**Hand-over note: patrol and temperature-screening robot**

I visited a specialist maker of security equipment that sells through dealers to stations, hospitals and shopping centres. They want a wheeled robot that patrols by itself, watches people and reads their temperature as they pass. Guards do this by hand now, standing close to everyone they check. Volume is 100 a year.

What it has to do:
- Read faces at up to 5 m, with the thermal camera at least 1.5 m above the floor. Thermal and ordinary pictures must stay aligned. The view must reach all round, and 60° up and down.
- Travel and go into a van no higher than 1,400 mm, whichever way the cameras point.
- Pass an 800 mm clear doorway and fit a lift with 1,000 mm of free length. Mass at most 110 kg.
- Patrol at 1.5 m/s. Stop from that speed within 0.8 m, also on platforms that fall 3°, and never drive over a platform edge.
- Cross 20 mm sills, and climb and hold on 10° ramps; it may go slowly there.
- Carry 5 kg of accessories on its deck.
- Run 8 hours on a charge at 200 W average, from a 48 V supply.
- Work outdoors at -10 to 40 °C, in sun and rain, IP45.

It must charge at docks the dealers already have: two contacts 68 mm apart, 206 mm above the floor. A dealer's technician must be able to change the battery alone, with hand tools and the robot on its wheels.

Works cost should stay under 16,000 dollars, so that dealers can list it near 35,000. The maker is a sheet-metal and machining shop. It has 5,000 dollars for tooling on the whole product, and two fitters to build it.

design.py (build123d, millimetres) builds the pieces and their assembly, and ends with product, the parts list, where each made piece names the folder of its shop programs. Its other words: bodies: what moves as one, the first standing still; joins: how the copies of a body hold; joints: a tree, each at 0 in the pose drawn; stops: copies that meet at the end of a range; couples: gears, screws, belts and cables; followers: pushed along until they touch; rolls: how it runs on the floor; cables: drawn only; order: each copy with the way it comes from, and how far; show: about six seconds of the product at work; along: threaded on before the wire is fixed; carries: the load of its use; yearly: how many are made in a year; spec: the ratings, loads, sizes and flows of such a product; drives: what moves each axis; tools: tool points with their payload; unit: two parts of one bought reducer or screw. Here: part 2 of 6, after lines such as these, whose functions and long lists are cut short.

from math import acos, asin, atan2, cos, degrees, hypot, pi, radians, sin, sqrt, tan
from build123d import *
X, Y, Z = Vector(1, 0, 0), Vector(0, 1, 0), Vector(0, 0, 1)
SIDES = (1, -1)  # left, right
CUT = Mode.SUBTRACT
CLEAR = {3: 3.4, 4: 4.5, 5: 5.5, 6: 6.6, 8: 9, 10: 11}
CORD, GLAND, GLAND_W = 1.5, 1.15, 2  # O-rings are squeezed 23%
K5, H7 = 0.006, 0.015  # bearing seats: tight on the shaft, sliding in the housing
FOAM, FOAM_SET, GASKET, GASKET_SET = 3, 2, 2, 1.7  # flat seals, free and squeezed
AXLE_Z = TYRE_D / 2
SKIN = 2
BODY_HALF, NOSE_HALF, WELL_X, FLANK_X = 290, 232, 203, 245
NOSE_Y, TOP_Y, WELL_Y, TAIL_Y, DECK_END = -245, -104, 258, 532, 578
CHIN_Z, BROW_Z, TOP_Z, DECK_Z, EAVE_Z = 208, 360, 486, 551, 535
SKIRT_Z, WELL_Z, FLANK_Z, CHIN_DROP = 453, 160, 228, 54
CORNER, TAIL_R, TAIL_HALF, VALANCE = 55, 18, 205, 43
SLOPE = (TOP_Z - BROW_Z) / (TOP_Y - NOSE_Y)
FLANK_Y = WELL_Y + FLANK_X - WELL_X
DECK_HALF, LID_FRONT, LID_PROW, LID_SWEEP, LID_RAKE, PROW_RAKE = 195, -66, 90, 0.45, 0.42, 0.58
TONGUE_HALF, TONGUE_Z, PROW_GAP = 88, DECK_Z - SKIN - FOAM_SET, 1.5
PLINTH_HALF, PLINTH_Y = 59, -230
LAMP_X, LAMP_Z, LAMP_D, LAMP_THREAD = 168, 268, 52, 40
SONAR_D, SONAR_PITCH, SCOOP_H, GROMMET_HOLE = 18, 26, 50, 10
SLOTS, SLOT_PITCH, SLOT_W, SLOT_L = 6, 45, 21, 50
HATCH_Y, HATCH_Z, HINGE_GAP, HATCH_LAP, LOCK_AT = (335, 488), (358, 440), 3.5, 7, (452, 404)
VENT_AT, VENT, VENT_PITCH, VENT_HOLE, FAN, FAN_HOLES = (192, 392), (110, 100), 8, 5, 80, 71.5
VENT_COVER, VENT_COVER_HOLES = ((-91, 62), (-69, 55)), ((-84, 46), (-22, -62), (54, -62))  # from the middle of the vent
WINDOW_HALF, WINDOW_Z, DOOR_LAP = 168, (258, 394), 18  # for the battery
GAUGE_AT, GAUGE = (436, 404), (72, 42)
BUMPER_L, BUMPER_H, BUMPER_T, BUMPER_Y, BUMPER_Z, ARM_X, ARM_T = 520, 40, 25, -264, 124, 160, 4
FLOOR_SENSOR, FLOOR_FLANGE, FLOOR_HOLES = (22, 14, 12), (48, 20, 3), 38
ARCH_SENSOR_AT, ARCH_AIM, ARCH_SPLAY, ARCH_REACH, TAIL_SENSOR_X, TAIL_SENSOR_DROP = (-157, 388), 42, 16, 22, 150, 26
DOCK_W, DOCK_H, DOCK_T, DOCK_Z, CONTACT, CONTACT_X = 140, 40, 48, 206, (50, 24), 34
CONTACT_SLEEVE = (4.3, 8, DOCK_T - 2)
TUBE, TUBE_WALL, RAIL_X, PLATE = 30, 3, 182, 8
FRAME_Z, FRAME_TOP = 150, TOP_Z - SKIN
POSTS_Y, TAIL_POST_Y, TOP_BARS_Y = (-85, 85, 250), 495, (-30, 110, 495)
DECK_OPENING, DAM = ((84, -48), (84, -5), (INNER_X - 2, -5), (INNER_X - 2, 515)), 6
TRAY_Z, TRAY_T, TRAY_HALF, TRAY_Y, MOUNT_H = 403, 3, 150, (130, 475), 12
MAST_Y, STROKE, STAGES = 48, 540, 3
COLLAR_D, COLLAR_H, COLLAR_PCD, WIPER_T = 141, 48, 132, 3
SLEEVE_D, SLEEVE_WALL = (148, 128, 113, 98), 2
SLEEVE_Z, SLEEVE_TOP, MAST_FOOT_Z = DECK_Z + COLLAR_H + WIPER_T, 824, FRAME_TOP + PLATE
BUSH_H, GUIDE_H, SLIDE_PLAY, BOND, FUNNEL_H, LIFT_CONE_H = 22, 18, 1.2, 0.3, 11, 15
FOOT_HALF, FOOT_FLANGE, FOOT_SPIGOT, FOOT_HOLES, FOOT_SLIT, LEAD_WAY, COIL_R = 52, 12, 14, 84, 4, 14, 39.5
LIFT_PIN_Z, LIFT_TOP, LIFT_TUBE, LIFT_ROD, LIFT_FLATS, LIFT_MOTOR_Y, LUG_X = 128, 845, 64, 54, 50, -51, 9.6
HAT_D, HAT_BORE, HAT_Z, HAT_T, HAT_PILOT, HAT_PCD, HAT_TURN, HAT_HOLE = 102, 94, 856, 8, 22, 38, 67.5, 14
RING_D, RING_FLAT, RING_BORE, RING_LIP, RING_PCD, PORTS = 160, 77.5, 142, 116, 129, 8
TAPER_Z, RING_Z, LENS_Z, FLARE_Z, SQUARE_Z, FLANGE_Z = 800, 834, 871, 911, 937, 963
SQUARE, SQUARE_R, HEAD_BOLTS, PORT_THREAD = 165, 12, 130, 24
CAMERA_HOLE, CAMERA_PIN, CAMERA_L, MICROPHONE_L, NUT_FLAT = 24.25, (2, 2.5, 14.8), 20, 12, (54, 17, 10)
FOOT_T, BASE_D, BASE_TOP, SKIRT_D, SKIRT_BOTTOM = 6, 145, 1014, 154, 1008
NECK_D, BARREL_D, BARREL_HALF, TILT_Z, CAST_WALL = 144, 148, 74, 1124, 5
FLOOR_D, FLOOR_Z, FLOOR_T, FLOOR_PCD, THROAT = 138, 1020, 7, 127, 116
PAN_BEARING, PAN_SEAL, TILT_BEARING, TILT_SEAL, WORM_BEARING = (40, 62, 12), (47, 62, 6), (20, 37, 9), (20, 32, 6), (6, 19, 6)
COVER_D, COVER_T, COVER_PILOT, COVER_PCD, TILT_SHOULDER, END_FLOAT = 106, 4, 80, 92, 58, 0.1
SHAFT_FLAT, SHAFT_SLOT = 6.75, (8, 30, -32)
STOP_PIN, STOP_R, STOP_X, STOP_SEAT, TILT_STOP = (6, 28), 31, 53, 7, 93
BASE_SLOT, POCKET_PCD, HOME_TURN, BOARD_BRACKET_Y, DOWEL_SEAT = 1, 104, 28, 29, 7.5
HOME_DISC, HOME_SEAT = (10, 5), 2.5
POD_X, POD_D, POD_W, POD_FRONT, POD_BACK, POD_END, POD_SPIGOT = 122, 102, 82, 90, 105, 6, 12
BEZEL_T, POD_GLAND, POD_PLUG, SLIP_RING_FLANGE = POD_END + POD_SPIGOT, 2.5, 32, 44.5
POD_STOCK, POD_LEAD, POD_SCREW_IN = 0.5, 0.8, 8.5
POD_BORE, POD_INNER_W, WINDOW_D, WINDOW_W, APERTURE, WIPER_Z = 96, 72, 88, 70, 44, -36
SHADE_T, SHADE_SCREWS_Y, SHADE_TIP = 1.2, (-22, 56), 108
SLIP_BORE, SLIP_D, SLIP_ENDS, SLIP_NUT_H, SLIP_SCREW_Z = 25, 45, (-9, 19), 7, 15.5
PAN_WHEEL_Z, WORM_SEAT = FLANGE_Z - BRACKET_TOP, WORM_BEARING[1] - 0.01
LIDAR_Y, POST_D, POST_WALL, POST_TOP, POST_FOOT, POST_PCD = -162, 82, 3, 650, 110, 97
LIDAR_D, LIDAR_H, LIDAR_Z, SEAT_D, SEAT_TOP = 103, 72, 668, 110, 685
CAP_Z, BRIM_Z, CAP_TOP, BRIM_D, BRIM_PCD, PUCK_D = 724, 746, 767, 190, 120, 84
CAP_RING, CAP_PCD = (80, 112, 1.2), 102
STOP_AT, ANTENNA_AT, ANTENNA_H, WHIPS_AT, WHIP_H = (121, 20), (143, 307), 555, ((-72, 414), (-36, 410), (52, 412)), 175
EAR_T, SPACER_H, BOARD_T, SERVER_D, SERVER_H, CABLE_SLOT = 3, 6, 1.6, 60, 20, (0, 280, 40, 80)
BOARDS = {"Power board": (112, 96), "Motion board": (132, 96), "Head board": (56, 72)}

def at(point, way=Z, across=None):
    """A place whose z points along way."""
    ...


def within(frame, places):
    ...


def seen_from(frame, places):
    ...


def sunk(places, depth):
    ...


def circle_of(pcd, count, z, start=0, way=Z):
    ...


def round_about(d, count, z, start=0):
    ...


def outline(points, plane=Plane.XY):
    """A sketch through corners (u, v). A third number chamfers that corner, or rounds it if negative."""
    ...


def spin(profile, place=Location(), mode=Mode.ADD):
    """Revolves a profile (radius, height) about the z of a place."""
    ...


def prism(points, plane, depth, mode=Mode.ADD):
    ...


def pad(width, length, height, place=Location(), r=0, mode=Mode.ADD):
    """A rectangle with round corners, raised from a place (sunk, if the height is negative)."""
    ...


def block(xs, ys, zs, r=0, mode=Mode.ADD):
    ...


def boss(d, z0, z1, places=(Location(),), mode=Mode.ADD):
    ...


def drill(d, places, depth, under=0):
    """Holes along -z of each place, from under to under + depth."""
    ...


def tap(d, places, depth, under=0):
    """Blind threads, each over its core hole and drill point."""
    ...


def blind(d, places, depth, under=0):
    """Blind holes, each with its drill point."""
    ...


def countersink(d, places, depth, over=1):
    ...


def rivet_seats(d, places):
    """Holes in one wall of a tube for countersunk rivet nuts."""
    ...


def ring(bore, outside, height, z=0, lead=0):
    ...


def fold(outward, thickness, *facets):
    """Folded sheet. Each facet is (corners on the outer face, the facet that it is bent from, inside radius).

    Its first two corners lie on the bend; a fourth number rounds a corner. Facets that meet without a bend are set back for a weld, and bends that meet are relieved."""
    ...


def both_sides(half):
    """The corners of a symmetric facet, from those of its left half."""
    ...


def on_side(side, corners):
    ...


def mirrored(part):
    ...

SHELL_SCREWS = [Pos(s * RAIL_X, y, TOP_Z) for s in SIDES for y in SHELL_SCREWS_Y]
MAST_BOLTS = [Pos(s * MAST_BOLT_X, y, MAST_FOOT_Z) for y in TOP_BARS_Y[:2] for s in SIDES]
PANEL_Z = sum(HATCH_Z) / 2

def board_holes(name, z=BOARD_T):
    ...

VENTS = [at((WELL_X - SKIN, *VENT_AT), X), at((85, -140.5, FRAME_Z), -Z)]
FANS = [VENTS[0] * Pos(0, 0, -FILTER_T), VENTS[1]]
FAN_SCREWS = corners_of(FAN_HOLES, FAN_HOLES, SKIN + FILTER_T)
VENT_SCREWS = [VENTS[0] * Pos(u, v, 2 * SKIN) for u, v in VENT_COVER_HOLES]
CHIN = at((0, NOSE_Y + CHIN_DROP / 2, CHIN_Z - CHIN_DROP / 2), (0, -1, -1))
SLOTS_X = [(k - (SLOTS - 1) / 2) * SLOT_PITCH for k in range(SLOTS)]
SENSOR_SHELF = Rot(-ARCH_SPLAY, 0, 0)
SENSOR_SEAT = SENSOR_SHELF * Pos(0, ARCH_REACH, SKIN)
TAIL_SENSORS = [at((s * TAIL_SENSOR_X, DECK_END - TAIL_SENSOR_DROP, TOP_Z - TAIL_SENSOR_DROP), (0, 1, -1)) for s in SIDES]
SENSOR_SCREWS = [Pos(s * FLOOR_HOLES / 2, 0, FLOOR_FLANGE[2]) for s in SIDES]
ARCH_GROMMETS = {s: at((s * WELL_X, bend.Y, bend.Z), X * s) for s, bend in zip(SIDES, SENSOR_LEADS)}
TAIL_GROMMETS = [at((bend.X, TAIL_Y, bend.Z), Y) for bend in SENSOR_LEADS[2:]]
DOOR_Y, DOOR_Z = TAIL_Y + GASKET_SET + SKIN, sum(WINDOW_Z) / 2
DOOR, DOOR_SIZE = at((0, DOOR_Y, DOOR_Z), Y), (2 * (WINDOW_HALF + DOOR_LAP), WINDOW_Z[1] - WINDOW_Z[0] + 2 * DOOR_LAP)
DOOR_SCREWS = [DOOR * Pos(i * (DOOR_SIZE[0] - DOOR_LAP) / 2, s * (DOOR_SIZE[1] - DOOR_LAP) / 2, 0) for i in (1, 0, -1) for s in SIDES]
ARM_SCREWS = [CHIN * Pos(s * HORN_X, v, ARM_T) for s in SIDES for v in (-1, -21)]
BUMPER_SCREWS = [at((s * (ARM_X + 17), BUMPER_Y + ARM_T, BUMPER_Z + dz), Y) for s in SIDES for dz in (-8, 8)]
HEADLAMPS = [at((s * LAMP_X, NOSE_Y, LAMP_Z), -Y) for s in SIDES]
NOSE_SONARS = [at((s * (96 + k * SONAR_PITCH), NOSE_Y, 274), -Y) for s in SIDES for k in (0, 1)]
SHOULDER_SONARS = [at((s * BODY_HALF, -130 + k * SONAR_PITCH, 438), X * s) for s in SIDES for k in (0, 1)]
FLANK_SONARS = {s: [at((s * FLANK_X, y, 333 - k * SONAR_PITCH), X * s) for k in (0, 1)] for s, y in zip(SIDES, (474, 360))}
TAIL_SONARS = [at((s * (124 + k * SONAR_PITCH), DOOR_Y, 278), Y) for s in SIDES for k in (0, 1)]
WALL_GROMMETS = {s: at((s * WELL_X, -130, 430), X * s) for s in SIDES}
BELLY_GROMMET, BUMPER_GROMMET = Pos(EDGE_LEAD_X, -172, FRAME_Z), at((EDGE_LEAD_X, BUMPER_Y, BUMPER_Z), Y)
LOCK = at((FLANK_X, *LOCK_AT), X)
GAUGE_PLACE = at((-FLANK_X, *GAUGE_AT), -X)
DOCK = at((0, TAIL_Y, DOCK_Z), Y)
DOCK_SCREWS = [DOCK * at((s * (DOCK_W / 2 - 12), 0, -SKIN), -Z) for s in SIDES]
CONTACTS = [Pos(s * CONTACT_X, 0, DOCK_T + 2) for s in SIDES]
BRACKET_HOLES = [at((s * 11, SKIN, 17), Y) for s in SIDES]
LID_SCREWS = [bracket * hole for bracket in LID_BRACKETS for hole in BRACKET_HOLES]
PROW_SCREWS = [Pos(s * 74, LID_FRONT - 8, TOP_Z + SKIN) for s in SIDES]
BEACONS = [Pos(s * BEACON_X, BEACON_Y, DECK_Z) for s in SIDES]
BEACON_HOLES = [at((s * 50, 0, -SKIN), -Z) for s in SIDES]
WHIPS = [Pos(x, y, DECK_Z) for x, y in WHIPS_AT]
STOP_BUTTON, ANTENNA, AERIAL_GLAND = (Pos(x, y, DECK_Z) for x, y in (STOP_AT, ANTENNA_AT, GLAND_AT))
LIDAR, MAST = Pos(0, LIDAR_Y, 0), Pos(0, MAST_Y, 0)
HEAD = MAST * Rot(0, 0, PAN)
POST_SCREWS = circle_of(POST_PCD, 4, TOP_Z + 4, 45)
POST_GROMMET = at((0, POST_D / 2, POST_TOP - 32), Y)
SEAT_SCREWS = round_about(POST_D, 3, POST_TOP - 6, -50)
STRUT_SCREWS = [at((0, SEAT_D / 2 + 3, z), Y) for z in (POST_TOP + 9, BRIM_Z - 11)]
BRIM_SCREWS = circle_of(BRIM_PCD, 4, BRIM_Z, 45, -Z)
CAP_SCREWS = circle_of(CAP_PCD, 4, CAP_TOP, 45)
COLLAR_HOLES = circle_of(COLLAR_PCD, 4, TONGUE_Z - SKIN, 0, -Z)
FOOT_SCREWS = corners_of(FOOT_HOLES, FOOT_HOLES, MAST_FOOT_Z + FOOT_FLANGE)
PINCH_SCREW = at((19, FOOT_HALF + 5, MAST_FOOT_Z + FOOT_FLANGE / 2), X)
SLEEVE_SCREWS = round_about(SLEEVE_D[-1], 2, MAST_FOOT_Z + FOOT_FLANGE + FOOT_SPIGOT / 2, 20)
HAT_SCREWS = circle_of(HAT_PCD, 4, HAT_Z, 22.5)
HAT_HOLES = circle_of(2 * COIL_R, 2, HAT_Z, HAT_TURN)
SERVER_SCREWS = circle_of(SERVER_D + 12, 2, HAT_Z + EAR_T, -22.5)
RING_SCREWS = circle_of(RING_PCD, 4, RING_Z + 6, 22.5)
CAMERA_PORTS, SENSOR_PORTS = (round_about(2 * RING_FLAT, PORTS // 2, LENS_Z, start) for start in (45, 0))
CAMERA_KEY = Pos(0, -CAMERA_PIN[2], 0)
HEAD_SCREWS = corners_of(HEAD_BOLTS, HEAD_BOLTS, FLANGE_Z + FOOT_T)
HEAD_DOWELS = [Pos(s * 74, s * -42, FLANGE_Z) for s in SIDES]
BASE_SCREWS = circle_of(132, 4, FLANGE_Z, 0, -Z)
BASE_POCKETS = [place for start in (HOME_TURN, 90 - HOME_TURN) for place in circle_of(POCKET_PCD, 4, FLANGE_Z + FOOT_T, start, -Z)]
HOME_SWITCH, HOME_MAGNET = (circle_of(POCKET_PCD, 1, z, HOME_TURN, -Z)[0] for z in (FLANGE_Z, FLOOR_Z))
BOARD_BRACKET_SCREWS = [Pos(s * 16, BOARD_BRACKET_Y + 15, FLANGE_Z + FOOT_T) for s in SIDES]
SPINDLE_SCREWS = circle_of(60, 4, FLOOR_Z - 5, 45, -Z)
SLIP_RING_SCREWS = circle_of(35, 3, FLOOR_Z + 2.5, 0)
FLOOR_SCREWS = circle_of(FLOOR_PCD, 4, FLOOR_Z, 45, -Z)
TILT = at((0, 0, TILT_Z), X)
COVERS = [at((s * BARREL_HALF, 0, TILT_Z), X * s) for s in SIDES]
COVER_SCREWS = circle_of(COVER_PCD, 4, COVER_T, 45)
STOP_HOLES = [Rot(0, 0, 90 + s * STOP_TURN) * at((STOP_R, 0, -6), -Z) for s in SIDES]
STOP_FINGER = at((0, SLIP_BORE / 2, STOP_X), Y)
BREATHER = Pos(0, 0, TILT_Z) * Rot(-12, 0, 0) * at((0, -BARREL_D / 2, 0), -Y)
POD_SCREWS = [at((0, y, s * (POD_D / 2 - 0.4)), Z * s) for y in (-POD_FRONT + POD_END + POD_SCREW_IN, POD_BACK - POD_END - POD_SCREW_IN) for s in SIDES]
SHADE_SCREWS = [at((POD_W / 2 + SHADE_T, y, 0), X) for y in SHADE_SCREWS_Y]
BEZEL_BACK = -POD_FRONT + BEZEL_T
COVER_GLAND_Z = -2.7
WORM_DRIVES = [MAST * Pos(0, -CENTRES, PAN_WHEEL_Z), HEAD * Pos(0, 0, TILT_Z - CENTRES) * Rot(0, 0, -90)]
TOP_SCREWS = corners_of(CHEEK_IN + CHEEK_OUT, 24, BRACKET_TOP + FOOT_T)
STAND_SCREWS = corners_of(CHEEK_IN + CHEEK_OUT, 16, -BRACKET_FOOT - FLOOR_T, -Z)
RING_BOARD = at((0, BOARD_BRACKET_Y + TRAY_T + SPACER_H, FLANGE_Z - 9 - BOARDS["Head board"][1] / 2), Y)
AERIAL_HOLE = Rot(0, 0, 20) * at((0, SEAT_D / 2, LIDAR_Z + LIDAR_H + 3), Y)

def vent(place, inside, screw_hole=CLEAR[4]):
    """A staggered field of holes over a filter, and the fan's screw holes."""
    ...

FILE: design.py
# ---------------------------------------------------------------- shell

def on_slope(x, y, *r):
    return (x, y, BROW_Z + (y - NOSE_Y) * SLOPE, *r)


def deck_opening(more=0):
    """Its shoulders lie behind the seams of the prow, which drain outside the dam."""
    with BuildSketch(Plane.XY.offset(TOP_Z)) as opening:
        add(outline(both_sides([(x, y, -10) for x, y in DECK_OPENING])))
        if more:
            offset(amount=more)
    return opening.sketch


def make_nose_panel():
    """Front, slope, deck ledge, side skirts and tail valance in one blank; the shoulder seams are welded and dressed, and drawn as their gaps."""
    h, tip, end = BODY_HALF, on_slope(BODY_HALF, -178), DECK_END - CORNER
    skirt = [(h, TOP_Y, TOP_Z), (h, end, TOP_Z), (h, end, TOP_Z - 12), (h, 433, SKIRT_Z), (h, -12, SKIRT_Z, 30), (h, -97, 414, 12), tip]
    slope = both_sides([(h, TOP_Y, TOP_Z), tip, on_slope(246, -200, 20), on_slope(NOSE_HALF, -236), on_slope(NOSE_HALF, NOSE_Y)])
    valance = [(s * (h - CORNER), DECK_END, TOP_Z) for s in SIDES] + [(s * (h - CORNER - 10), DECK_END - VALANCE, TOP_Z - VALANCE) for s in SIDES[::-1]]
    with BuildPart() as panel:
        fold(Z, SKIN,
             (both_sides([(h, TOP_Y, TOP_Z), (h, end, TOP_Z), (h - CORNER, DECK_END, TOP_Z)]), None),
             (slope[-1:] + slope[:-1], 0),
             ([(s * NOSE_HALF, NOSE_Y, z) for s, z in ((1, BROW_Z), (-1, BROW_Z), (-1, CHIN_Z), (1, CHIN_Z))], 1),
             (skirt, 0), (on_side(-1, skirt), 0), (valance, 0))
        extrude(deck_opening(), -SKIN, dir=Z, mode=CUT)
        drill(CLEAR[6], SHELL_SCREWS, SKIN)
        drill(5.4, PROW_SCREWS, SKIN, SKIN)
        drill(50, [at(on_slope(0, LIDAR_Y), (0, -SLOPE, 1))], SKIN)
        drill(LAMP_THREAD + 0.5, HEADLAMPS, SKIN)
        drill(SONAR_D + 0.4, SHOULDER_SONARS, SKIN)
        for place in TAIL_SENSORS:
            floor_sensor_seat(place)
        for place in NOSE_SONARS:
            pad(SONAR_D + 3, SCOOP_H - 2, -SKIN, place, (SONAR_D + 3) / 2, CUT)
    return panel.part


def side_wall(s):
    """Wheel well, flank and tail corner, with a notch that drops over the bearing housing."""
    top, front, under = FRAME_TOP, NOSE_Y + SKIN, SKIN * hypot(1, SLOPE)
    low = FLANK_Z - 36
    well = [(WELL_Y, WELL_Z), (WELL_Y, top), (TOP_Y + (under - SKIN) / SLOPE, top, 4), (front, BROW_Z + SKIN * SLOPE - under, 4), (front, CHIN_Z + 2), (front + CHIN_Z + 2 - WELL_Z, WELL_Z),
            (-68, WELL_Z), (-68, AXLE_Z + 68, 50), (68, AXLE_Z + 68, 50), (68, WELL_Z)]
    fold(X * s, SKIN,
         (on_side(s, [(FLANK_X, y, z) for y, z in ((FLANK_Y, low), (FLANK_Y, top), (TAIL_Y, top), (TAIL_Y, FLANK_Z), (FLANK_Y + 50, FLANK_Z))]), None),
         (on_side(s, [(FLANK_X, FLANK_Y, low), (FLANK_X, FLANK_Y, top), (WELL_X, WELL_Y, top), (WELL_X, WELL_Y, WELL_Z)]), 0),
         (on_side(s, [(WELL_X, *corner) for corner in well]), 1),
         (on_side(s, [(x, TAIL_Y, z) for x, z in ((FLANK_X, FLANK_Z), (FLANK_X, top), (TAIL_HALF, top), (TAIL_HALF, FLANK_Z))]), 0, TAIL_R))
    drill(SONAR_D + 0.4, FLANK_SONARS[s], SKIN)
    drill(GROMMET_HOLE, [WALL_GROMMETS[s], ARCH_GROMMETS[s]], SKIN)


def make_left_wall():
    with BuildPart() as wall:
        side_wall(1)
        pad(HATCH_Y[1] - HATCH_Y[0] + HINGE_GAP, HATCH_Z[1] - HATCH_Z[0], -SKIN, at((FLANK_X, (sum(HATCH_Y) - HINGE_GAP) / 2, PANEL_Z), X), 2, CUT)
        prism([(i * (VENT[0] / 2 - 3), j * (VENT[1] / 2 - 3), 38) for i, j in ((1, 1), (-1, 1), (-1, -1), (1, -1))], Plane(VENTS[0]), SKIN, CUT)
        drill(CLEAR[4], within(FANS[0], FAN_SCREWS), SKIN)
        drill(5.4, VENT_SCREWS, SKIN, SKIN)
    return wall.part


def make_vent_cover():
    """Three screws free it from outside, with the wheel on. The filter mat then pulls out through the wall; the fan and its housing stay."""
    (front, back), (low, high), face = *VENT_COVER, VENTS[0] * Pos(0, 0, SKIN)
    with BuildPart() as cover:
        prism([(front, high, -5), (back, high, -5), (back, low, -5), (front, low, 50)], Plane(face), SKIN)
        vent(face, lambda u, v: abs(u) < VENT[0] / 2 - 2 and abs(v) < VENT[1] / 2 - 2, screw_hole=9)
        drill(CLEAR[4], VENT_SCREWS, SKIN)
    return cover.part


def floor_sensor_seat(place):
    """The window for a floor sensor's body, and the holes for its two clinch nuts."""
    pad(FLOOR_SENSOR[0] + 0.6, FLOOR_SENSOR[1] + 0.6, -SKIN, place, 2, CUT)
    drill(5.4, within(place, SENSOR_SCREWS), SKIN, FLOOR_FLANGE[2])


def make_sensor_bracket():
    """Welded in the wheel arch, under the shoulder; it aims a floor sensor ahead of the tyre and outside its track."""
    half, tip = FLOOR_HOLES / 2 + 9, tuple((SENSOR_SHELF * Pos(0, ARCH_REACH + 13, 0)).position)[1:]
    with BuildPart() as bracket:
        fold(-Y, SKIN, (both_sides([(half, 0, 0), (half, 0, 16, 4)]), None), ([(half, 0, 0), (-half, 0, 0), (-half, *tip, 4), (half, *tip, 4)], 0))
        floor_sensor_seat(SENSOR_SEAT)
    return bracket.part


def make_right_wall():
    with BuildPart() as wall:
        side_wall(-1)
        pad(GAUGE[0] - 4, GAUGE[1] - 4, -SKIN, GAUGE_PLACE, 2, CUT)
    return wall.part


def make_tail_panel():
    with BuildPart() as panel:
        prism(both_sides([(TAIL_HALF, FRAME_TOP), (TAIL_HALF, FLANK_Z), (DOCK_W / 2 + 4, FLANK_Z, -4), (DOCK_W / 2 + 4, DOCK_Z - DOCK_H / 2 - 4, -4)]), Plane.XZ.offset(-TAIL_Y), SKIN)
        pad(2 * WINDOW_HALF, WINDOW_Z[1] - WINDOW_Z[0], -SKIN, at((0, TAIL_Y, DOOR_Z), Y), 3, CUT)
        drill(5.4, DOOR_SCREWS, SKIN, DOOR_Y - TAIL_Y)
        drill(CLEAR[5], DOCK_SCREWS, SKIN)
        drill(GROMMET_HOLE, TAIL_GROMMETS, SKIN)
        drill(20, [DOCK * Pos(s * CONTACT_X, 0, 0) for s in SIDES], SKIN)
    return panel.part


def make_battery_door():
    with BuildPart() as door:
        pad(*DOOR_SIZE, -SKIN, DOOR, 8)
        drill(CLEAR[4], DOOR_SCREWS, SKIN)
        drill(SONAR_D + 0.4, TAIL_SONARS, SKIN)
    return door.part


def make_door_gasket():
    with BuildPart() as gasket:
        pad(*DOOR_SIZE, -GASKET, DOOR * Pos(0, 0, -SKIN), 8)
        pad(*(side - 2 * DOOR_LAP for side in DOOR_SIZE), -GASKET, DOOR * Pos(0, 0, -SKIN), 3, CUT)
        drill(CLEAR[4], DOOR_SCREWS, GASKET, SKIN)
    return gasket.part


def make_plinth():
    h, foot, back = PLINTH_HALF, on_slope(PLINTH_HALF, PLINTH_Y + SKIN)[2], TOP_Y - SKIN / SLOPE
    cheek = [(h, PLINTH_Y, TOP_Z), (h, TOP_Y, TOP_Z), (h, PLINTH_Y + SKIN, foot), (h, PLINTH_Y, foot)]
    with BuildPart() as plinth:
        fold(Z, SKIN,
             (both_sides([(h, PLINTH_Y, TOP_Z), (h, back, TOP_Z)]), None),
             ([(h, PLINTH_Y, TOP_Z), (-h, PLINTH_Y, TOP_Z), (-h, PLINTH_Y, foot), (h, PLINTH_Y, foot)], 0),
             (cheek, 0), (on_side(-1, cheek), 0))
        drill(5.4, within(LIDAR, POST_SCREWS), SKIN, 4)
        drill(50, [LIDAR * Pos(0, 0, TOP_Z)], SKIN)
    return plinth.part


def make_chin():
    """The slots let the loudspeaker and the guard sensors out."""
    half = CHIN_DROP / 2 ** 0.5
    with BuildPart() as chin:
        prism(both_sides([(NOSE_HALF, half - SKIN), (WELL_X + 1, -half, -8)]), Plane.XY, -SKIN)
        for x in SLOTS_X:
            pad(SLOT_W, SLOT_L, -SKIN, Pos(x, 0, 0), SLOT_W / 2, CUT)
        drill(CLEAR[5], seen_from(CHIN, ARM_SCREWS), SKIN, ARM_T)
    return chin.part


LID_Z = TOP_Z + 0.8


def on_cheek(x, z):
    return (x, LID_FRONT + LID_SWEEP * (x - LID_PROW) + LID_RAKE * (z - LID_Z), z)


def prow_seam(z):
    return on_cheek(LID_PROW + (PROW_RAKE - LID_RAKE) * (z - LID_Z) / LID_SWEEP, z)


def make_lid():
    """The deck, with its swept cheeks, bevels and walls; the corner seams are welded and dressed, and drawn as their gaps, simplified.

    Its notch hugs the collar: six screws free it, and it draws off backward with the mast down and the power off."""
    h, low, end, notch = BODY_HALF, LID_Z, DECK_END - CORNER, COLLAR_D + 2

    def bevel(x, y):
        return (x, y, DECK_Z - (x - DECK_HALF) * (DECK_Z - EAVE_Z) / (h - DECK_HALF))

    top = [prow_seam(DECK_Z), on_cheek(DECK_HALF, DECK_Z), (DECK_HALF, DECK_END, DECK_Z)]
    corner, heel, eave, foot = bevel(h - CORNER, DECK_END), (h - CORNER, DECK_END, low), on_cheek(h, EAVE_Z), on_cheek(h, low)
    facets = [(both_sides(top), None),
              (both_sides([top[2]]) + on_side(-1, [corner, heel]) + [heel, corner], 0)]
    for s in SIDES:
        k = len(facets)
        facets += [(on_side(s, [top[0], top[1], eave, foot, prow_seam(low)]), 0),
                   (on_side(s, [top[1], top[2], corner, bevel(h, end), eave]), 0),
                   (on_side(s, [eave, bevel(h, end), (h, end, low), foot]), k + 1),
                   (on_side(s, [bevel(h, end), (h, end, low), heel, corner]), k + 2)]
    with BuildPart() as lid:
        fold(Z, SKIN, *facets)
        pad(notch, 2 * notch, -SKIN, MAST * Pos(0, -notch / 2, DECK_Z), notch / 2, CUT)
        drill(CLEAR[4], LID_SCREWS + [beacon * hole for beacon in BEACONS for hole in BEACON_HOLES], SKIN)
        drill(22.5, [STOP_BUTTON], SKIN)
        drill(16.5, [ANTENNA, AERIAL_GLAND], SKIN)
        drill(6.5, WHIPS, SKIN)
        drill(10, BEACONS, SKIN)
    return lid.part


def make_prow():
    """The front facet of the deck. It stays on the robot, and its tongue carries the collar under the lid's notch."""
    def edge(z, x=None):
        return (x or prow_seam(z)[0] - PROW_GAP, *prow_seam(z)[1:])

    toe, root, ear = edge(TOP_Z + SKIN), edge(TONGUE_Z, TONGUE_HALF), DECK_Z - SKIN - 0.5
    with BuildPart() as prow:
        fold(-Y, SKIN,
             (both_sides([edge(TONGUE_Z, TONGUE_HALF + SKIN), edge(ear, TONGUE_HALF + SKIN), edge(ear), toe]), None),
             (both_sides([root]) + both_sides([(TONGUE_HALF, MAST_Y + TONGUE_HALF, TONGUE_Z, TONGUE_HALF - 2)])[::-1], 0),
             (both_sides([toe]) + both_sides([(toe[0] - 3, LID_FRONT - 15, toe[2], 3)])[::-1], 0))
        drill(SLEEVE_D[-1] + 6, [MAST * Pos(0, 0, TONGUE_Z)], SKIN)
        drill(CLEAR[4], within(MAST, COLLAR_HOLES) + PROW_SCREWS, SKIN)
    return prow.part


def make_deck_seal():
    """Lies on the tongue round the collar, under the rim of the lid's notch."""
    front = prow_seam(TONGUE_Z)[1] + 3
    with BuildPart() as seal:
        for half, mode in ((TONGUE_HALF - 2, Mode.ADD), (COLLAR_D / 2 + 1, CUT)):
            pad(2 * half, 4 * half, FOAM, MAST * Pos(0, -half, TONGUE_Z), half, mode)
        split(bisect_by=Plane((0, front, 0), z_dir=Y))
    return seal.part


def make_lid_rib():
    """Stiffens the deck under the rod antenna."""
    x, (front, back), z = DECK_HALF - 15, (ANTENNA_AT[1] - 25, ANTENNA_AT[1] + 25), DECK_Z - SKIN
    with BuildPart() as rib:
        fold(Z, SKIN, (both_sides([(x, front, z), (x, back, z)]), None), *[(both_sides([(x, y, z)]) + both_sides([(x, y, z - 16, 4)])[::-1], 0) for y in (front, back)])
        drill(17, [ANTENNA], SKIN, SKIN)
    return rib.part


def make_lid_bracket():
    with BuildPart() as bracket:
        fold(Y, 3, (both_sides([(22, 0, 0), (22, 0, 28, 4)]), None), ([(22, 0, 0), (-22, 0, 0), (-22, -24, 0, 4), (22, -24, 0, 4)], 0))
        drill(5.4, BRACKET_HOLES, 3, SKIN)
    return bracket.part


def make_hatch():
    with BuildPart() as hatch:
        pad(HATCH_Y[1] - HATCH_Y[0] - HINGE_GAP - 1, HATCH_Z[1] - HATCH_Z[0] - 2, -SKIN, at((FLANK_X, (sum(HATCH_Y) + HINGE_GAP - 1) / 2, PANEL_Z), X), 2)
        drill(16.2, [LOCK], SKIN)
    return hatch.part


def make_hatch_frame():
    """The hatch shuts on it, and the lock's cam turns behind it."""
    (y0, y1), (z0, z1), lap = HATCH_Y, HATCH_Z, HATCH_LAP
    with BuildPart() as frame:
        prism([(y0 + 21, z0 - lap), (y1 + lap, z0 - lap, -4), (y1 + lap, z1 + lap, -4), (y0 + 21, z1 + lap), (y0 + 21, z1 - lap), (y1 - lap, z1 - lap, -3), (y1 - lap, z0 + lap, -3), (y0 + 21, z0 + lap)],
              Plane.YZ.offset(FLANK_X - 2 * SKIN), SKIN)
    return frame.part


def make_left_bumper_arm():
    """Its foot catches the robot when a push on the raised head tips it, and slopes so that it then lies flat on the floor."""
    def on_chin(x, v):
        return tuple((CHIN * Pos(x, v, 0)).position)

    x, low, high = ARM_X, BUMPER_Z - 16, BUMPER_Z + 16
    heel, toe = (x, -214, 50), (x, -250, 59)
    with BuildPart() as arm:
        fold(X, ARM_T,
             ([on_chin(x, 10), on_chin(x, -32), (x, -214, low + 10, 15), heel, toe, (x, -250, low, 4), (x, BUMPER_Y + ARM_T, low), (x, BUMPER_Y + ARM_T, high), (x, -243, high, 8), (x, -232, 172, 8)], None),
             ([on_chin(x, 10), on_chin(x, -32), (*on_chin(x - 29, -32), 4), (*on_chin(x - 29, 10), 4)], 0),
             ([(x, BUMPER_Y + ARM_T, low), (x, BUMPER_Y + ARM_T, high), (x + 27, BUMPER_Y + ARM_T, high, 4), (x + 27, BUMPER_Y + ARM_T, low, 4)], 0),
             ([heel, toe, (x - 27, *toe[1:], 4), (x - 27, *heel[1:], 4)], 0))
        drill(CLEAR[5], ARM_SCREWS[:2] + BUMPER_SCREWS[:2], ARM_T)
    return arm.part


def make_right_bumper_arm():
    return mirrored(make_left_bumper_arm())


BUMPER = at((-BUMPER_L / 2, BUMPER_Y - BUMPER_T / 2, BUMPER_Z), X)


def make_bumper_bar():
    with BuildPart() as bar:
        pad(BUMPER_T, BUMPER_H, BUMPER_L, r=4)
        pad(BUMPER_T - 2 * TUBE_WALL, BUMPER_H - 2 * TUBE_WALL, BUMPER_L, r=1, mode=CUT)
        rivet_seats(5, seen_from(BUMPER, sunk(BUMPER_SCREWS, ARM_T)))
        drill(GROMMET_HOLE, seen_from(BUMPER, [BUMPER_GROMMET]), BUMPER_T)
    return bar.part


def make_bumper_end():
    with BuildPart() as end:
        pad(BUMPER_T, BUMPER_H, 3, r=4)
    return end.part


def make_dock_block():
    """Insulates the two charging contacts under the tail. Each is clamped on a brass sleeve, so the plastic carries none of the screw's force."""
    with BuildPart() as dock:
        pad(DOCK_W, DOCK_H, DOCK_T, r=4)
        for place in CONTACTS:
            pad(CONTACT[0] + 0.4, CONTACT[1] + 0.4, -4, place, 4.2, CUT)
        drill(CONTACT_SLEEVE[1] + 0.2, CONTACTS, DOCK_T + 2)
        tap(5, seen_from(DOCK, DOCK_SCREWS), 16, SKIN)
    return dock.part


def make_dock_contact():
    with BuildPart() as contact:
        pad(*CONTACT, -4, r=4)
        countersink(4, [Location()], 4)
    return contact.part


# ---------------------------------------------------------------- lidar stand

def make_lidar_foot():
    with BuildPart() as foot:
        ring(60, POST_FOOT, 4, TOP_Z)
        drill(CLEAR[4], POST_SCREWS, 4)
    return foot.part


def make_lidar_post():
    with BuildPart() as post:
        ring(POST_D - 2 * POST_WALL, POST_D, POST_TOP - TOP_Z - 4, TOP_Z + 4)
        drill(CLEAR[3], SEAT_SCREWS, POST_WALL + 1)
        drill(GROMMET_HOLE, [POST_GROMMET], POST_WALL + 2)
    return post.part


def make_lidar_seat():
    """The lidar stands in the cup on one 1/4-20 screw and two 4 mm dowels."""
    spigot, cup = POST_D / 2 - POST_WALL - 0.15, LIDAR_D / 2 + 0.3
    with BuildPart() as seat:
        spin([(spigot - 10, POST_TOP - 12), (spigot, POST_TOP - 12, 0.8), (spigot, POST_TOP), (SEAT_D / 2, POST_TOP, 1), (SEAT_D / 2, SEAT_TOP, 0.5), (cup, SEAT_TOP, 0.5), (cup, LIDAR_Z),
              (3.4, LIDAR_Z), (3.4, LIDAR_Z - 6), (spigot - 10, LIDAR_Z - 6)])
        drill(3, SEAT_SCREWS, 11, POST_WALL)
        tap(3, STRUT_SCREWS[:1], 6, 3)
        drill(4.1, circle_of(89, 2, LIDAR_Z), LIDAR_Z - POST_TOP)
        drill(12, [Pos(0, 18, LIDAR_Z)], 6)
    return seat.part

def make_lidar_cap():
    """Rests on the rim of the lidar; the strut holds it down."""
    cup, top, rest, crown = LIDAR_D / 2 + 0.3, BRIM_Z + SKIN, LIDAR_Z + LIDAR_H, CAP_TOP - CAP_RING[2]
    with BuildPart() as cap:
        spin([(cup, CAP_Z, 0.5), (SEAT_D / 2, CAP_Z, 0.5), (SEAT_D / 2, top), (65, top, 0.5), (65, top + 8), (58.5, crown, -2), (PUCK_D / 2 + 0.1, crown, 0.5), (PUCK_D / 2 + 0.1, CAP_TOP - 14),
              (30, CAP_TOP - 14), (30, rest + 6), (44, rest + 6), (44, rest), (cup, rest)])
        drill(3, STRUT_SCREWS[1:], 4, 3)
        drill(3.5, [AERIAL_HOLE], 12)
        tap(3, BRIM_SCREWS, 7, SKIN)
        tap(3, CAP_SCREWS, 6, CAP_RING[2])
    return cap.part


def make_cap_ring():
    """Clamps the satellite antenna in the cap."""
    with BuildPart() as clamp:
        ring(*CAP_RING, CAP_TOP - CAP_RING[2])
        drill(CLEAR[3], CAP_SCREWS, CAP_RING[2])
    return clamp.part


def make_lidar_brim():
    with BuildPart() as brim:
        ring(SEAT_D + 0.6, BRIM_D, SKIN, BRIM_Z)
        drill(CLEAR[3], BRIM_SCREWS, SKIN)
    return brim.part


def make_lidar_strut():
    with BuildPart() as strut:
        pad(24, BRIM_Z - POST_TOP - 2, -3, at((0, SEAT_D / 2 + 3, (POST_TOP + BRIM_Z) / 2), Y), 3)
        drill(CLEAR[3], STRUT_SCREWS, 3)
    return strut.part


# ---------------------------------------------------------------- mast

def make_mast_plate():
    with BuildPart() as plate:
        block((-80, 80), (TOP_BARS_Y[0] - TUBE / 2 - MAST_Y, TOP_BARS_Y[1] + TUBE / 2 - MAST_Y), (FRAME_TOP, MAST_FOOT_Z), 8)
        drill(LIFT_TUBE + 2, [Pos(0, 0, MAST_FOOT_Z)], PLATE)
        pad(LEAD_WAY + 4, 30, -PLATE, Pos(0, 32, MAST_FOOT_Z), 4, CUT)
        drill(CLEAR[8], seen_from(MAST, MAST_BOLTS), PLATE)
        drill(5, FOOT_SCREWS, PLATE, FOOT_FLANGE)
    return plate.part


def make_mast_foot():
    """Clamps the lifting column to the mast plate and centres the fixed sleeve on it; the coiled leads come up at the root of its slit."""
    h, ear, top = FOOT_HALF, PINCH_SCREW.position.X, MAST_FOOT_Z + FOOT_FLANGE
    with BuildPart() as foot:
        prism(both_sides([(h, -h, -8), (h, h - 3, -6), (ear, h - 3, -3.5), (ear, h + 11, -2)]), Plane.XY.offset(MAST_FOOT_Z), FOOT_FLANGE)
        spin([(0, top), (SLEEVE_D[-1] / 2 - SLEEVE_WALL - BOND / 2, top), (SLEEVE_D[-1] / 2 - SLEEVE_WALL - BOND / 2, top + FOOT_SPIGOT, 1), (0, top + FOOT_SPIGOT)])
        spin([(0, MAST_FOOT_Z), (LIFT_TUBE / 2 + 1, MAST_FOOT_Z), (LIFT_TUBE / 2, MAST_FOOT_Z + 1), (LIFT_TUBE / 2, top + FOOT_SPIGOT), (0, top + FOOT_SPIGOT)], mode=CUT)
        block((-LEAD_WAY / 2, LEAD_WAY / 2), (0, h), (MAST_FOOT_Z, top + FOOT_SPIGOT), LEAD_WAY / 2, CUT)
        block((-FOOT_SLIT / 2, FOOT_SLIT / 2), (0, h + 12), (MAST_FOOT_Z, top), mode=CUT)
        drill(CLEAR[6], FOOT_SCREWS, FOOT_FLANGE)
        drill(CLEAR[5], [PINCH_SCREW], ear)
        drill(5, [PINCH_SCREW], ear, ear)
        tap(4, SLEEVE_SCREWS, 8, SLEEVE_WALL + BOND / 2)
    return foot.part


def make_mast_collar():
    r, top, bore = COLLAR_D / 2, DECK_Z + COLLAR_H, SLEEVE_D[-1] / 2 + 1
    with BuildPart() as collar:
        spin([(r - 9, TONGUE_Z, 0.5), (r, TONGUE_Z, 0.5), (r, top, 0.5), (bore, top, 0.5), (bore, top - 4), (r - 9, top - 4)])
        tap(4, COLLAR_HOLES, 9, SKIN)
    return collar.part


def make_mast_wiper():
    with BuildPart() as wiper:
        ring(SLEEVE_D[-1] - 0.4, COLLAR_D + 3, WIPER_T, DECK_Z + COLLAR_H)
    return wiper.part


def sleeve(k):
    """Sleeve k, counted from the outside, turned inside and out from a thicker tube. The sleeves only cover the lifting column, which guides the head and bears its side loads."""
    d = SLEEVE_D[k]
    bottom, top = (SLEEVE_Z, SLEEVE_TOP + 2 * (k == 0)) if k < STAGES else (MAST_FOOT_Z + FOOT_FLANGE, SLEEVE_TOP - FUNNEL_H)
    with BuildPart() as tube:
        ring(d - 2 * SLEEVE_WALL, d, top - bottom, bottom, 0.4)
        if k == STAGES:
            drill(CLEAR[4], SLEEVE_SCREWS, SLEEVE_WALL + 1)
    return tube.part


def sleeve_bush(k):
    """Bonded into the foot of sleeve k; it runs loose on the next sleeve and lifts that by its guide ring."""
    with BuildPart() as bush:
        ring(SLEEVE_D[k + 1] + SLIDE_PLAY, SLEEVE_D[k] - 2 * SLEEVE_WALL - BOND, BUSH_H, SLEEVE_Z, 0.5)
    return bush.part


def guide_ring(k):
    """Bonded on top of sleeve k. Phenolic laminate grows with heat as the aluminium does, so the bond holds from -20 to 55 deg C."""
    with BuildPart() as guide:
        ring(SLEEVE_D[k] + BOND, SLEEVE_D[k - 1] - 2 * SLEEVE_WALL - SLIDE_PLAY, GUIDE_H, SLEEVE_TOP - GUIDE_H, 0.5)
    return guide.part


def make_outer_sleeve():
    return sleeve(0)


def make_second_sleeve():
    return sleeve(1)


def make_third_sleeve():
    return sleeve(2)


def make_fixed_sleeve():
    return sleeve(3)


def make_outer_bush():
    return sleeve_bush(0)


def make_second_bush():
    return sleeve_bush(1)


def make_third_bush():
    return sleeve_bush(2)


def make_second_guide_ring():
    return guide_ring(1)


def make_third_guide_ring():
    return guide_ring(2)


def make_fixed_guide_ring():
    """Caps the fixed sleeve with a funnel, which centres the coiled leads as they come down."""
    seat, throat, rim = (SLEEVE_D[-1] + BOND) / 2, (SLEEVE_D[-1] - BOND) / 2 - SLEEVE_WALL, (SLEEVE_D[-2] - SLIDE_PLAY) / 2 - SLEEVE_WALL
    low, rest = SLEEVE_TOP - GUIDE_H, SLEEVE_TOP - FUNNEL_H
    with BuildPart() as guide:
        spin([(seat, low, 0.5), (rim, low, 0.5), (rim, SLEEVE_TOP), (rim - 0.5, SLEEVE_TOP), (throat, rest + 1.5), (throat, rest), (seat, rest)])
    return guide.part


def ring_flats(z0, z1):
    for place in round_about(2 * RING_FLAT, PORTS, (z0 + z1) / 2):
        pad(60, z1 - z0, 5, place, mode=CUT)


def make_ring_base():
    """Bonded on the outer sleeve; its hat sits on the pilot of the lifting column, and two holes pass the coiled leads."""
    bore, r, floor, lip, seat = (SLEEVE_D[0] + BOND) / 2, RING_D / 2, SLEEVE_TOP + 2, RING_LIP / 2 - 0.05, HAT_Z - HAT_T
    with BuildPart() as base:
        spin([(bore, TAPER_Z), (bore + 1, TAPER_Z), (r, TAPER_Z + 16), (r, RING_Z), (lip, RING_Z), (lip, RING_Z + 3, 0.5), (HAT_D / 2, RING_Z + 3), (HAT_D / 2, HAT_Z, 1),
              (HAT_PILOT / 2, HAT_Z), (HAT_PILOT / 2, seat, 0.5), (HAT_BORE / 2, seat), (HAT_BORE / 2, floor, 1), (bore, floor)])
        ring_flats(TAPER_Z, RING_Z)
        drill(HAT_HOLE, HAT_HOLES, HAT_T)
        countersink(5, HAT_SCREWS, HAT_T)
        drill(4, SERVER_SCREWS, HAT_T, EAR_T)
        drill(4, RING_SCREWS, RING_Z - floor, 6)
    return base.part


def make_camera_ring():
    """The microphones screw in. Each camera has a plain hole, a hole for the pin that keeps its view level, and a flat inside for its nut."""
    width, under, corner = NUT_FLAT
    with BuildPart() as housing:
        spin([(RING_LIP / 2, RING_Z, 0.5), (RING_D / 2, RING_Z, 0.4), (RING_D / 2, FLARE_Z), (RING_BORE / 2, FLARE_Z), (RING_BORE / 2, RING_Z + 6), (RING_LIP / 2, RING_Z + 6)])
        ring_flats(RING_Z, FLARE_Z)
        for place in circle_of(RING_BORE - 30, len(CAMERA_PORTS), LENS_Z - under, 45):
            pad(30, width, FLARE_Z - LENS_Z + under, place, corner, CUT)
        drill(PORT_THREAD, SENSOR_PORTS, 9)
        drill(CAMERA_HOLE, CAMERA_PORTS, 9)
        drill(CAMERA_PIN[0] + 0.1, [port * CAMERA_KEY for port in CAMERA_PORTS], CAMERA_PIN[1] + 0.5)
        drill(CLEAR[4], RING_SCREWS, 6)
        spin([(0, 1), (1.25, 1), (1.25, -3), (0, -3.8)], at((0, -RING_FLAT, LENS_Z - 23), -Y), CUT)  # marks straight ahead
    return housing.part


def make_ring_flange():
    """Flares from the ring to the square that the head stands on."""
    with BuildPart() as flange:
        with BuildSketch(Plane.XY.offset(FLARE_Z)):
            RectangleRounded(2 * RING_FLAT + 2, 2 * RING_FLAT + 2, RING_FLAT - 2)
        with BuildSketch(Plane.XY.offset(SQUARE_Z)):
            RectangleRounded(SQUARE, SQUARE, SQUARE_R)
        loft(ruled=True)
        pad(SQUARE, SQUARE, FLANGE_Z - SQUARE_Z, Pos(0, 0, SQUARE_Z), SQUARE_R)
        boss(RING_BORE, FLARE_Z, FLANGE_Z, mode=CUT)
        boss(RING_BORE + 12, SQUARE_Z - 4, FLANGE_Z, mode=CUT)
        tap(6, HEAD_SCREWS, 12, FOOT_T)
        drill(4, HEAD_DOWELS, DOWEL_SEAT + 1)
    return flange.part


# ---------------------------------------------------------------- head

def make_pan_foot():
    """Two dowels place it on the flange. The pan base slides in its four slots, to set the worm's backlash to 0.1."""
    with BuildPart() as foot:
        pad(SQUARE, SQUARE, FOOT_T, Pos(0, 0, FLANGE_Z), SQUARE_R)
        drill(PAN_BEARING[1] - 4, [Pos(0, 0, FLANGE_Z + FOOT_T)], FOOT_T)
        drill(CLEAR[6], HEAD_SCREWS, FOOT_T)
        blind(4.1, [at(dowel.position, -Z) for dowel in HEAD_DOWELS], 10.3 - DOWEL_SEAT)
        for screw in BASE_SCREWS:
            pad(CLEAR[5], CLEAR[5] + BASE_SLOT, FOOT_T, Pos(screw.position), CLEAR[5] / 2, CUT)
        countersink(4, seen_from(MAST, within(WORM_DRIVES[0], TOP_SCREWS)) + BOARD_BRACKET_SCREWS, FOOT_T)
        drill(8, [HOME_SWITCH], FOOT_T)
    return foot.part


def make_board_bracket():
    """Hangs the lower head board under the pan foot, so that the head is plugged up on the bench."""
    half, y, low = BOARDS["Head board"][0] / 2, BOARD_BRACKET_Y, RING_BOARD.position.Z - BOARDS["Head board"][1] / 2 - 1
    with BuildPart() as bracket:
        fold(-Y, TRAY_T, (both_sides([(half, y, FLANGE_Z), (half, y, low, 4)]), None), (both_sides([(half, y, FLANGE_Z)]) + both_sides([(half, y + 23, FLANGE_Z, 4)])[::-1], 0))
        drill(5.4, BOARD_BRACKET_SCREWS, TRAY_T, FOOT_T)
        drill(3, within(RING_BOARD, board_holes("Head board", -SPACER_H)), TRAY_T)
    return bracket.part


PAN_BEARINGS_Z = (FLANGE_Z + FOOT_T, BASE_TOP - PAN_SEAL[2] - PAN_BEARING[2])


def make_pan_base():
    """Seats for two 6908 bearings and the lip seal; pockets from below take out weight, and four holes pass a key to the floor screws."""
    seat, (low, high) = (PAN_BEARING[1] + H7) / 2, PAN_BEARINGS_Z
    with BuildPart() as base:
        spin([(seat, low, 0.5), (BASE_D / 2, low, 0.5), (BASE_D / 2, BASE_TOP, 1), (seat, BASE_TOP, 0.5), (seat, high), (seat - 3, high), (seat - 3, low + PAN_BEARING[2]), (seat, low + PAN_BEARING[2])])
        drill(28, BASE_POCKETS, BASE_TOP - low - 5)
        drill(6, circle_of(FLOOR_PCD, 4, BASE_TOP, 45), BASE_TOP - low)
        tap(5, BASE_SCREWS, 12, FOOT_T)
    return base.part


def make_pan_spindle():
    """Hollow for the slip ring and its lead; the end is threaded M20 x 1."""
    r, seat, shoulder = (PAN_BEARING[0] + K5) / 2, SLIP_BORE / 2 - 0.01, PAN_BEARINGS_Z[1] + PAN_BEARING[2]
    wheel, end = PAN_WHEEL_Z + SLIP_ENDS[0], PAN_WHEEL_Z - 15.5
    with BuildPart() as spindle:
        spin([(6, end, 0.5), (10, end, 0.7), (10, wheel - 1), (9.2, wheel - 1), (9.2, wheel + 1), (seat, wheel + 1, 0.5), (seat, PAN_BEARINGS_Z[0] + 1), (r, PAN_BEARINGS_Z[0] + 1, 0.5), (r, shoulder),
              (PAN_SEAL[0] / 2, shoulder, 0.5), (PAN_SEAL[0] / 2, FLOOR_Z - 5), (36, FLOOR_Z - 5, 0.5), (36, FLOOR_Z, 0.5), (11.2, FLOOR_Z, 0.5), (11.2, FLOOR_Z - 38), (6, FLOOR_Z - 38)])
        pad(20, 9, 3, at((0, SLIP_BORE / 2 - 1, PAN_WHEEL_Z + SLIP_SCREW_Z), Y), mode=CUT)
        countersink(4, SPINDLE_SCREWS, 5)
        tap(3, SLIP_RING_SCREWS, 5.5, 2.5)
    return spindle.part


def make_pan_spacer():
    """Takes the spindle nut's force from one inner ring to the other."""
    with BuildPart() as spacer:
        ring(PAN_BEARING[0] + 0.2, SLIP_D + 1, PAN_BEARINGS_Z[1] - PAN_BEARINGS_Z[0] - PAN_BEARING[2], lead=0.3)
    return spacer.part


def make_head_floor():
    with BuildPart() as floor:
        ring(SLIP_RING_FLANGE + 1.5, FLOOR_D - 0.1, FLOOR_T, FLOOR_Z, 0.5)
        drill(4, SPINDLE_SCREWS, FLOOR_T, 5)
        countersink(4, FLOOR_SCREWS + seen_from(HEAD, within(WORM_DRIVES[1], STAND_SCREWS)), FLOOR_T)
        drill(HOME_DISC[0] + 0.1, [HOME_MAGNET], HOME_SEAT)
    return floor.part


def head_outside():
    with BuildPart() as outside:
        spin([(0, SKIRT_BOTTOM), (SKIRT_D / 2, SKIRT_BOTTOM), (SKIRT_D / 2, SKIRT_BOTTOM + 18, -6), (NECK_D / 2, SKIRT_BOTTOM + 27, -10), (NECK_D / 2, TILT_Z), (0, TILT_Z)], Rot(0, 0, 45))
        spin([(0, -BARREL_HALF), (BARREL_D / 2, -BARREL_HALF, -16), (BARREL_D / 2, BARREL_HALF, -16), (0, BARREL_HALF)], TILT * Rot(0, 0, 90))
        fillet(outside.edges().filter_by(GeomType.BSPLINE), 4)
    return outside.part


def head_inside():
    r, half, ledge = NECK_D / 2 - CAST_WALL, BARREL_HALF - 9, FLOOR_Z + FLOOR_T + 9
    with BuildPart() as inside:
        spin([(0, SKIRT_BOTTOM), (THROAT / 2, SKIRT_BOTTOM), (THROAT / 2, ledge, -3), (r - 3, ledge + 6, -4), (r - 3, TILT_Z), (0, TILT_Z)], Rot(0, 0, 45))
        spin([(0, -half), (BARREL_D / 2 - CAST_WALL, -half, -12), (BARREL_D / 2 - CAST_WALL, half, -12), (0, half)], TILT * Rot(0, 0, 90))
    return inside.part


def make_head_housing():
    with BuildPart() as housing:
        add(head_outside())
        add(head_inside(), mode=CUT)
        boss(BASE_D + 2, SKIRT_BOTTOM, BASE_TOP + 2, mode=CUT)
        boss(FLOOR_D, SKIRT_BOTTOM, FLOOR_Z + FLOOR_T, mode=CUT)
        for cover in COVERS:
            spin([(0, 1), (COVER_PILOT / 2 + 2, 1), (COVER_PILOT / 2, -1), (COVER_PILOT / 2, -14), (0, -14)], cover, CUT)
        drill(4, [cover * screw for cover in COVERS for screw in COVER_SCREWS], 12, COVER_T)
        tap(4, FLOOR_SCREWS, 6, FLOOR_T)
        drill(4, [BREATHER], CAST_WALL + 1)
    return housing.part


def make_side_cover():
    """Seats for a 6904 bearing and the lip seal, an O-ring's groove in the pilot, and holes for the two stop pins of the tilt."""
    pilot, inner, outer = COVER_PILOT / 2 - 0.02, TILT_SHOULDER - BARREL_HALF, POD_X - POD_W / 2 - 0.5 - BARREL_HALF
    seat, shoulder, root = (TILT_BEARING[1] + H7) / 2, inner + TILT_BEARING[2] + END_FLOAT, COVER_PILOT / 2 - GLAND
    near, far = COVER_GLAND_Z - GLAND_W / 2, COVER_GLAND_Z + GLAND_W / 2
    with BuildPart() as cover:
        spin([(seat, inner, 0.5), (24, inner, 0.5), (24, -6), (pilot, -6, 0.8), (pilot, near), (root, near), (root, far), (pilot, far), (pilot, 0), (COVER_D / 2, 0),
              (COVER_D / 2, COVER_T, -2), (26, COVER_T), (24, outer), (TILT_SEAL[1] / 2, outer, 0.5),
              (TILT_SEAL[1] / 2, outer - TILT_SEAL[2]), (14.5, outer - TILT_SEAL[2]), (14.5, shoulder), (seat, shoulder)])
        countersink(4, COVER_SCREWS, COVER_T)
        drill(STOP_PIN[0], STOP_HOLES, STOP_SEAT + 0.6)
    return cover.part


def make_tilt_shaft():
    """Hollow for the pods' leads; each end has two flats and a thread M16 x 1."""
    seat, r, pod = SLIP_BORE / 2 - 0.01, (TILT_BEARING[0] + K5) / 2, POD_X - POD_W / 2
    half = [(seat, TILT_SHOULDER, 0.5), (r, TILT_SHOULDER), (r, pod, 0.5), (7.3, pod), (7.3, pod + 2), (8, pod + 2), (8, pod + 15, 0.7), (5, pod + 15), (4.5, pod + 15 - 0.5 / tan(radians(30)))]
    with BuildPart() as shaft:
        spin(half + [(p[0], -p[1], *p[2:]) for p in half[::-1]])
        for s in SIDES:
            for t in SIDES:
                pad(20, 15, 3, at((0, t * SHAFT_FLAT, s * (pod + 7.5)), Y * t), mode=CUT)
        pad(20, 9, 3, at((0, SLIP_BORE / 2 - 1, SLIP_SCREW_Z), Y), mode=CUT)
        drill(STOP_PIN[0], [STOP_FINGER], SLIP_BORE / 2)
        pad(*SHAFT_SLOT[:2], -10, at((0, SLIP_BORE / 2, SHAFT_SLOT[2]), Y), SHAFT_SLOT[0] / 2, CUT)
    return shaft.part


def pod_section(d, width, y0, y1, mode=Mode.ADD, r=0):
    """The pods' round section with two flats, from y0 to y1."""
    with BuildSketch(Plane.XZ.offset(-y1)) as sketch:
        Circle(d / 2)
        Rectangle(width, d, mode=Mode.INTERSECT)
        fillet(sketch.vertices(), r or 6 - (POD_D - d) / 4)
    extrude(sketch.sketch, y1 - y0, dir=-Y, mode=mode)


def inside_pod(gap, y0, y1, mode=Mode.ADD):
    """The section of the pod's bore, less a gap all round."""
    pod_section(POD_BORE - 2 * gap, POD_INNER_W - 2 * gap, y0, y1, mode, 6 - (POD_D - POD_BORE) / 4 - gap)


def pod_spigot(y0, y1, gland):
    """Its O-ring lies outboard of the screws and passes no hole; the screws go in with thread sealant."""
    inside_pod(0.25, y0, gland - GLAND_W / 2)
    inside_pod(GLAND, gland - GLAND_W / 2, gland + GLAND_W / 2)
    inside_pod(0.25, gland + GLAND_W / 2, y1)


def make_pod_tube():
    """Both mouths are milled out of the extruded bore, with a lead-in for the O-ring. The hole in the outer side passes a socket to the shaft's nut; a plug shuts it, under the sunshade."""
    with BuildPart() as tube:
        pod_section(POD_D, POD_W, POD_END - POD_FRONT, POD_BACK - POD_END)
        inside_pod(POD_STOCK, -POD_FRONT, POD_BACK, CUT)
        inside_pod(0, -POD_FRONT, BEZEL_BACK + 1, CUT)
        inside_pod(0, POD_BACK - BEZEL_T - 1, POD_BACK, CUT)
        chamfer([edge for end in (0, -1) for edge in tube.faces().sort_by(Axis.Y)[end].inner_wires()[0].edges()], POD_LEAD)
        with BuildSketch(Plane.YZ.offset(-POD_W / 2)) as eye:
            Circle(8.05)
            Rectangle(20, 2 * SHAFT_FLAT + 0.06, mode=Mode.INTERSECT)
            fillet(eye.vertices(), 1.5)
        extrude(amount=6, mode=CUT)
        drill(POD_PLUG, [at((POD_W / 2, 0, 0), X)], 6)
        drill(3, SHADE_SCREWS, 6, SHADE_T)
        countersink(3, POD_SCREWS, 4)
    return tube.part
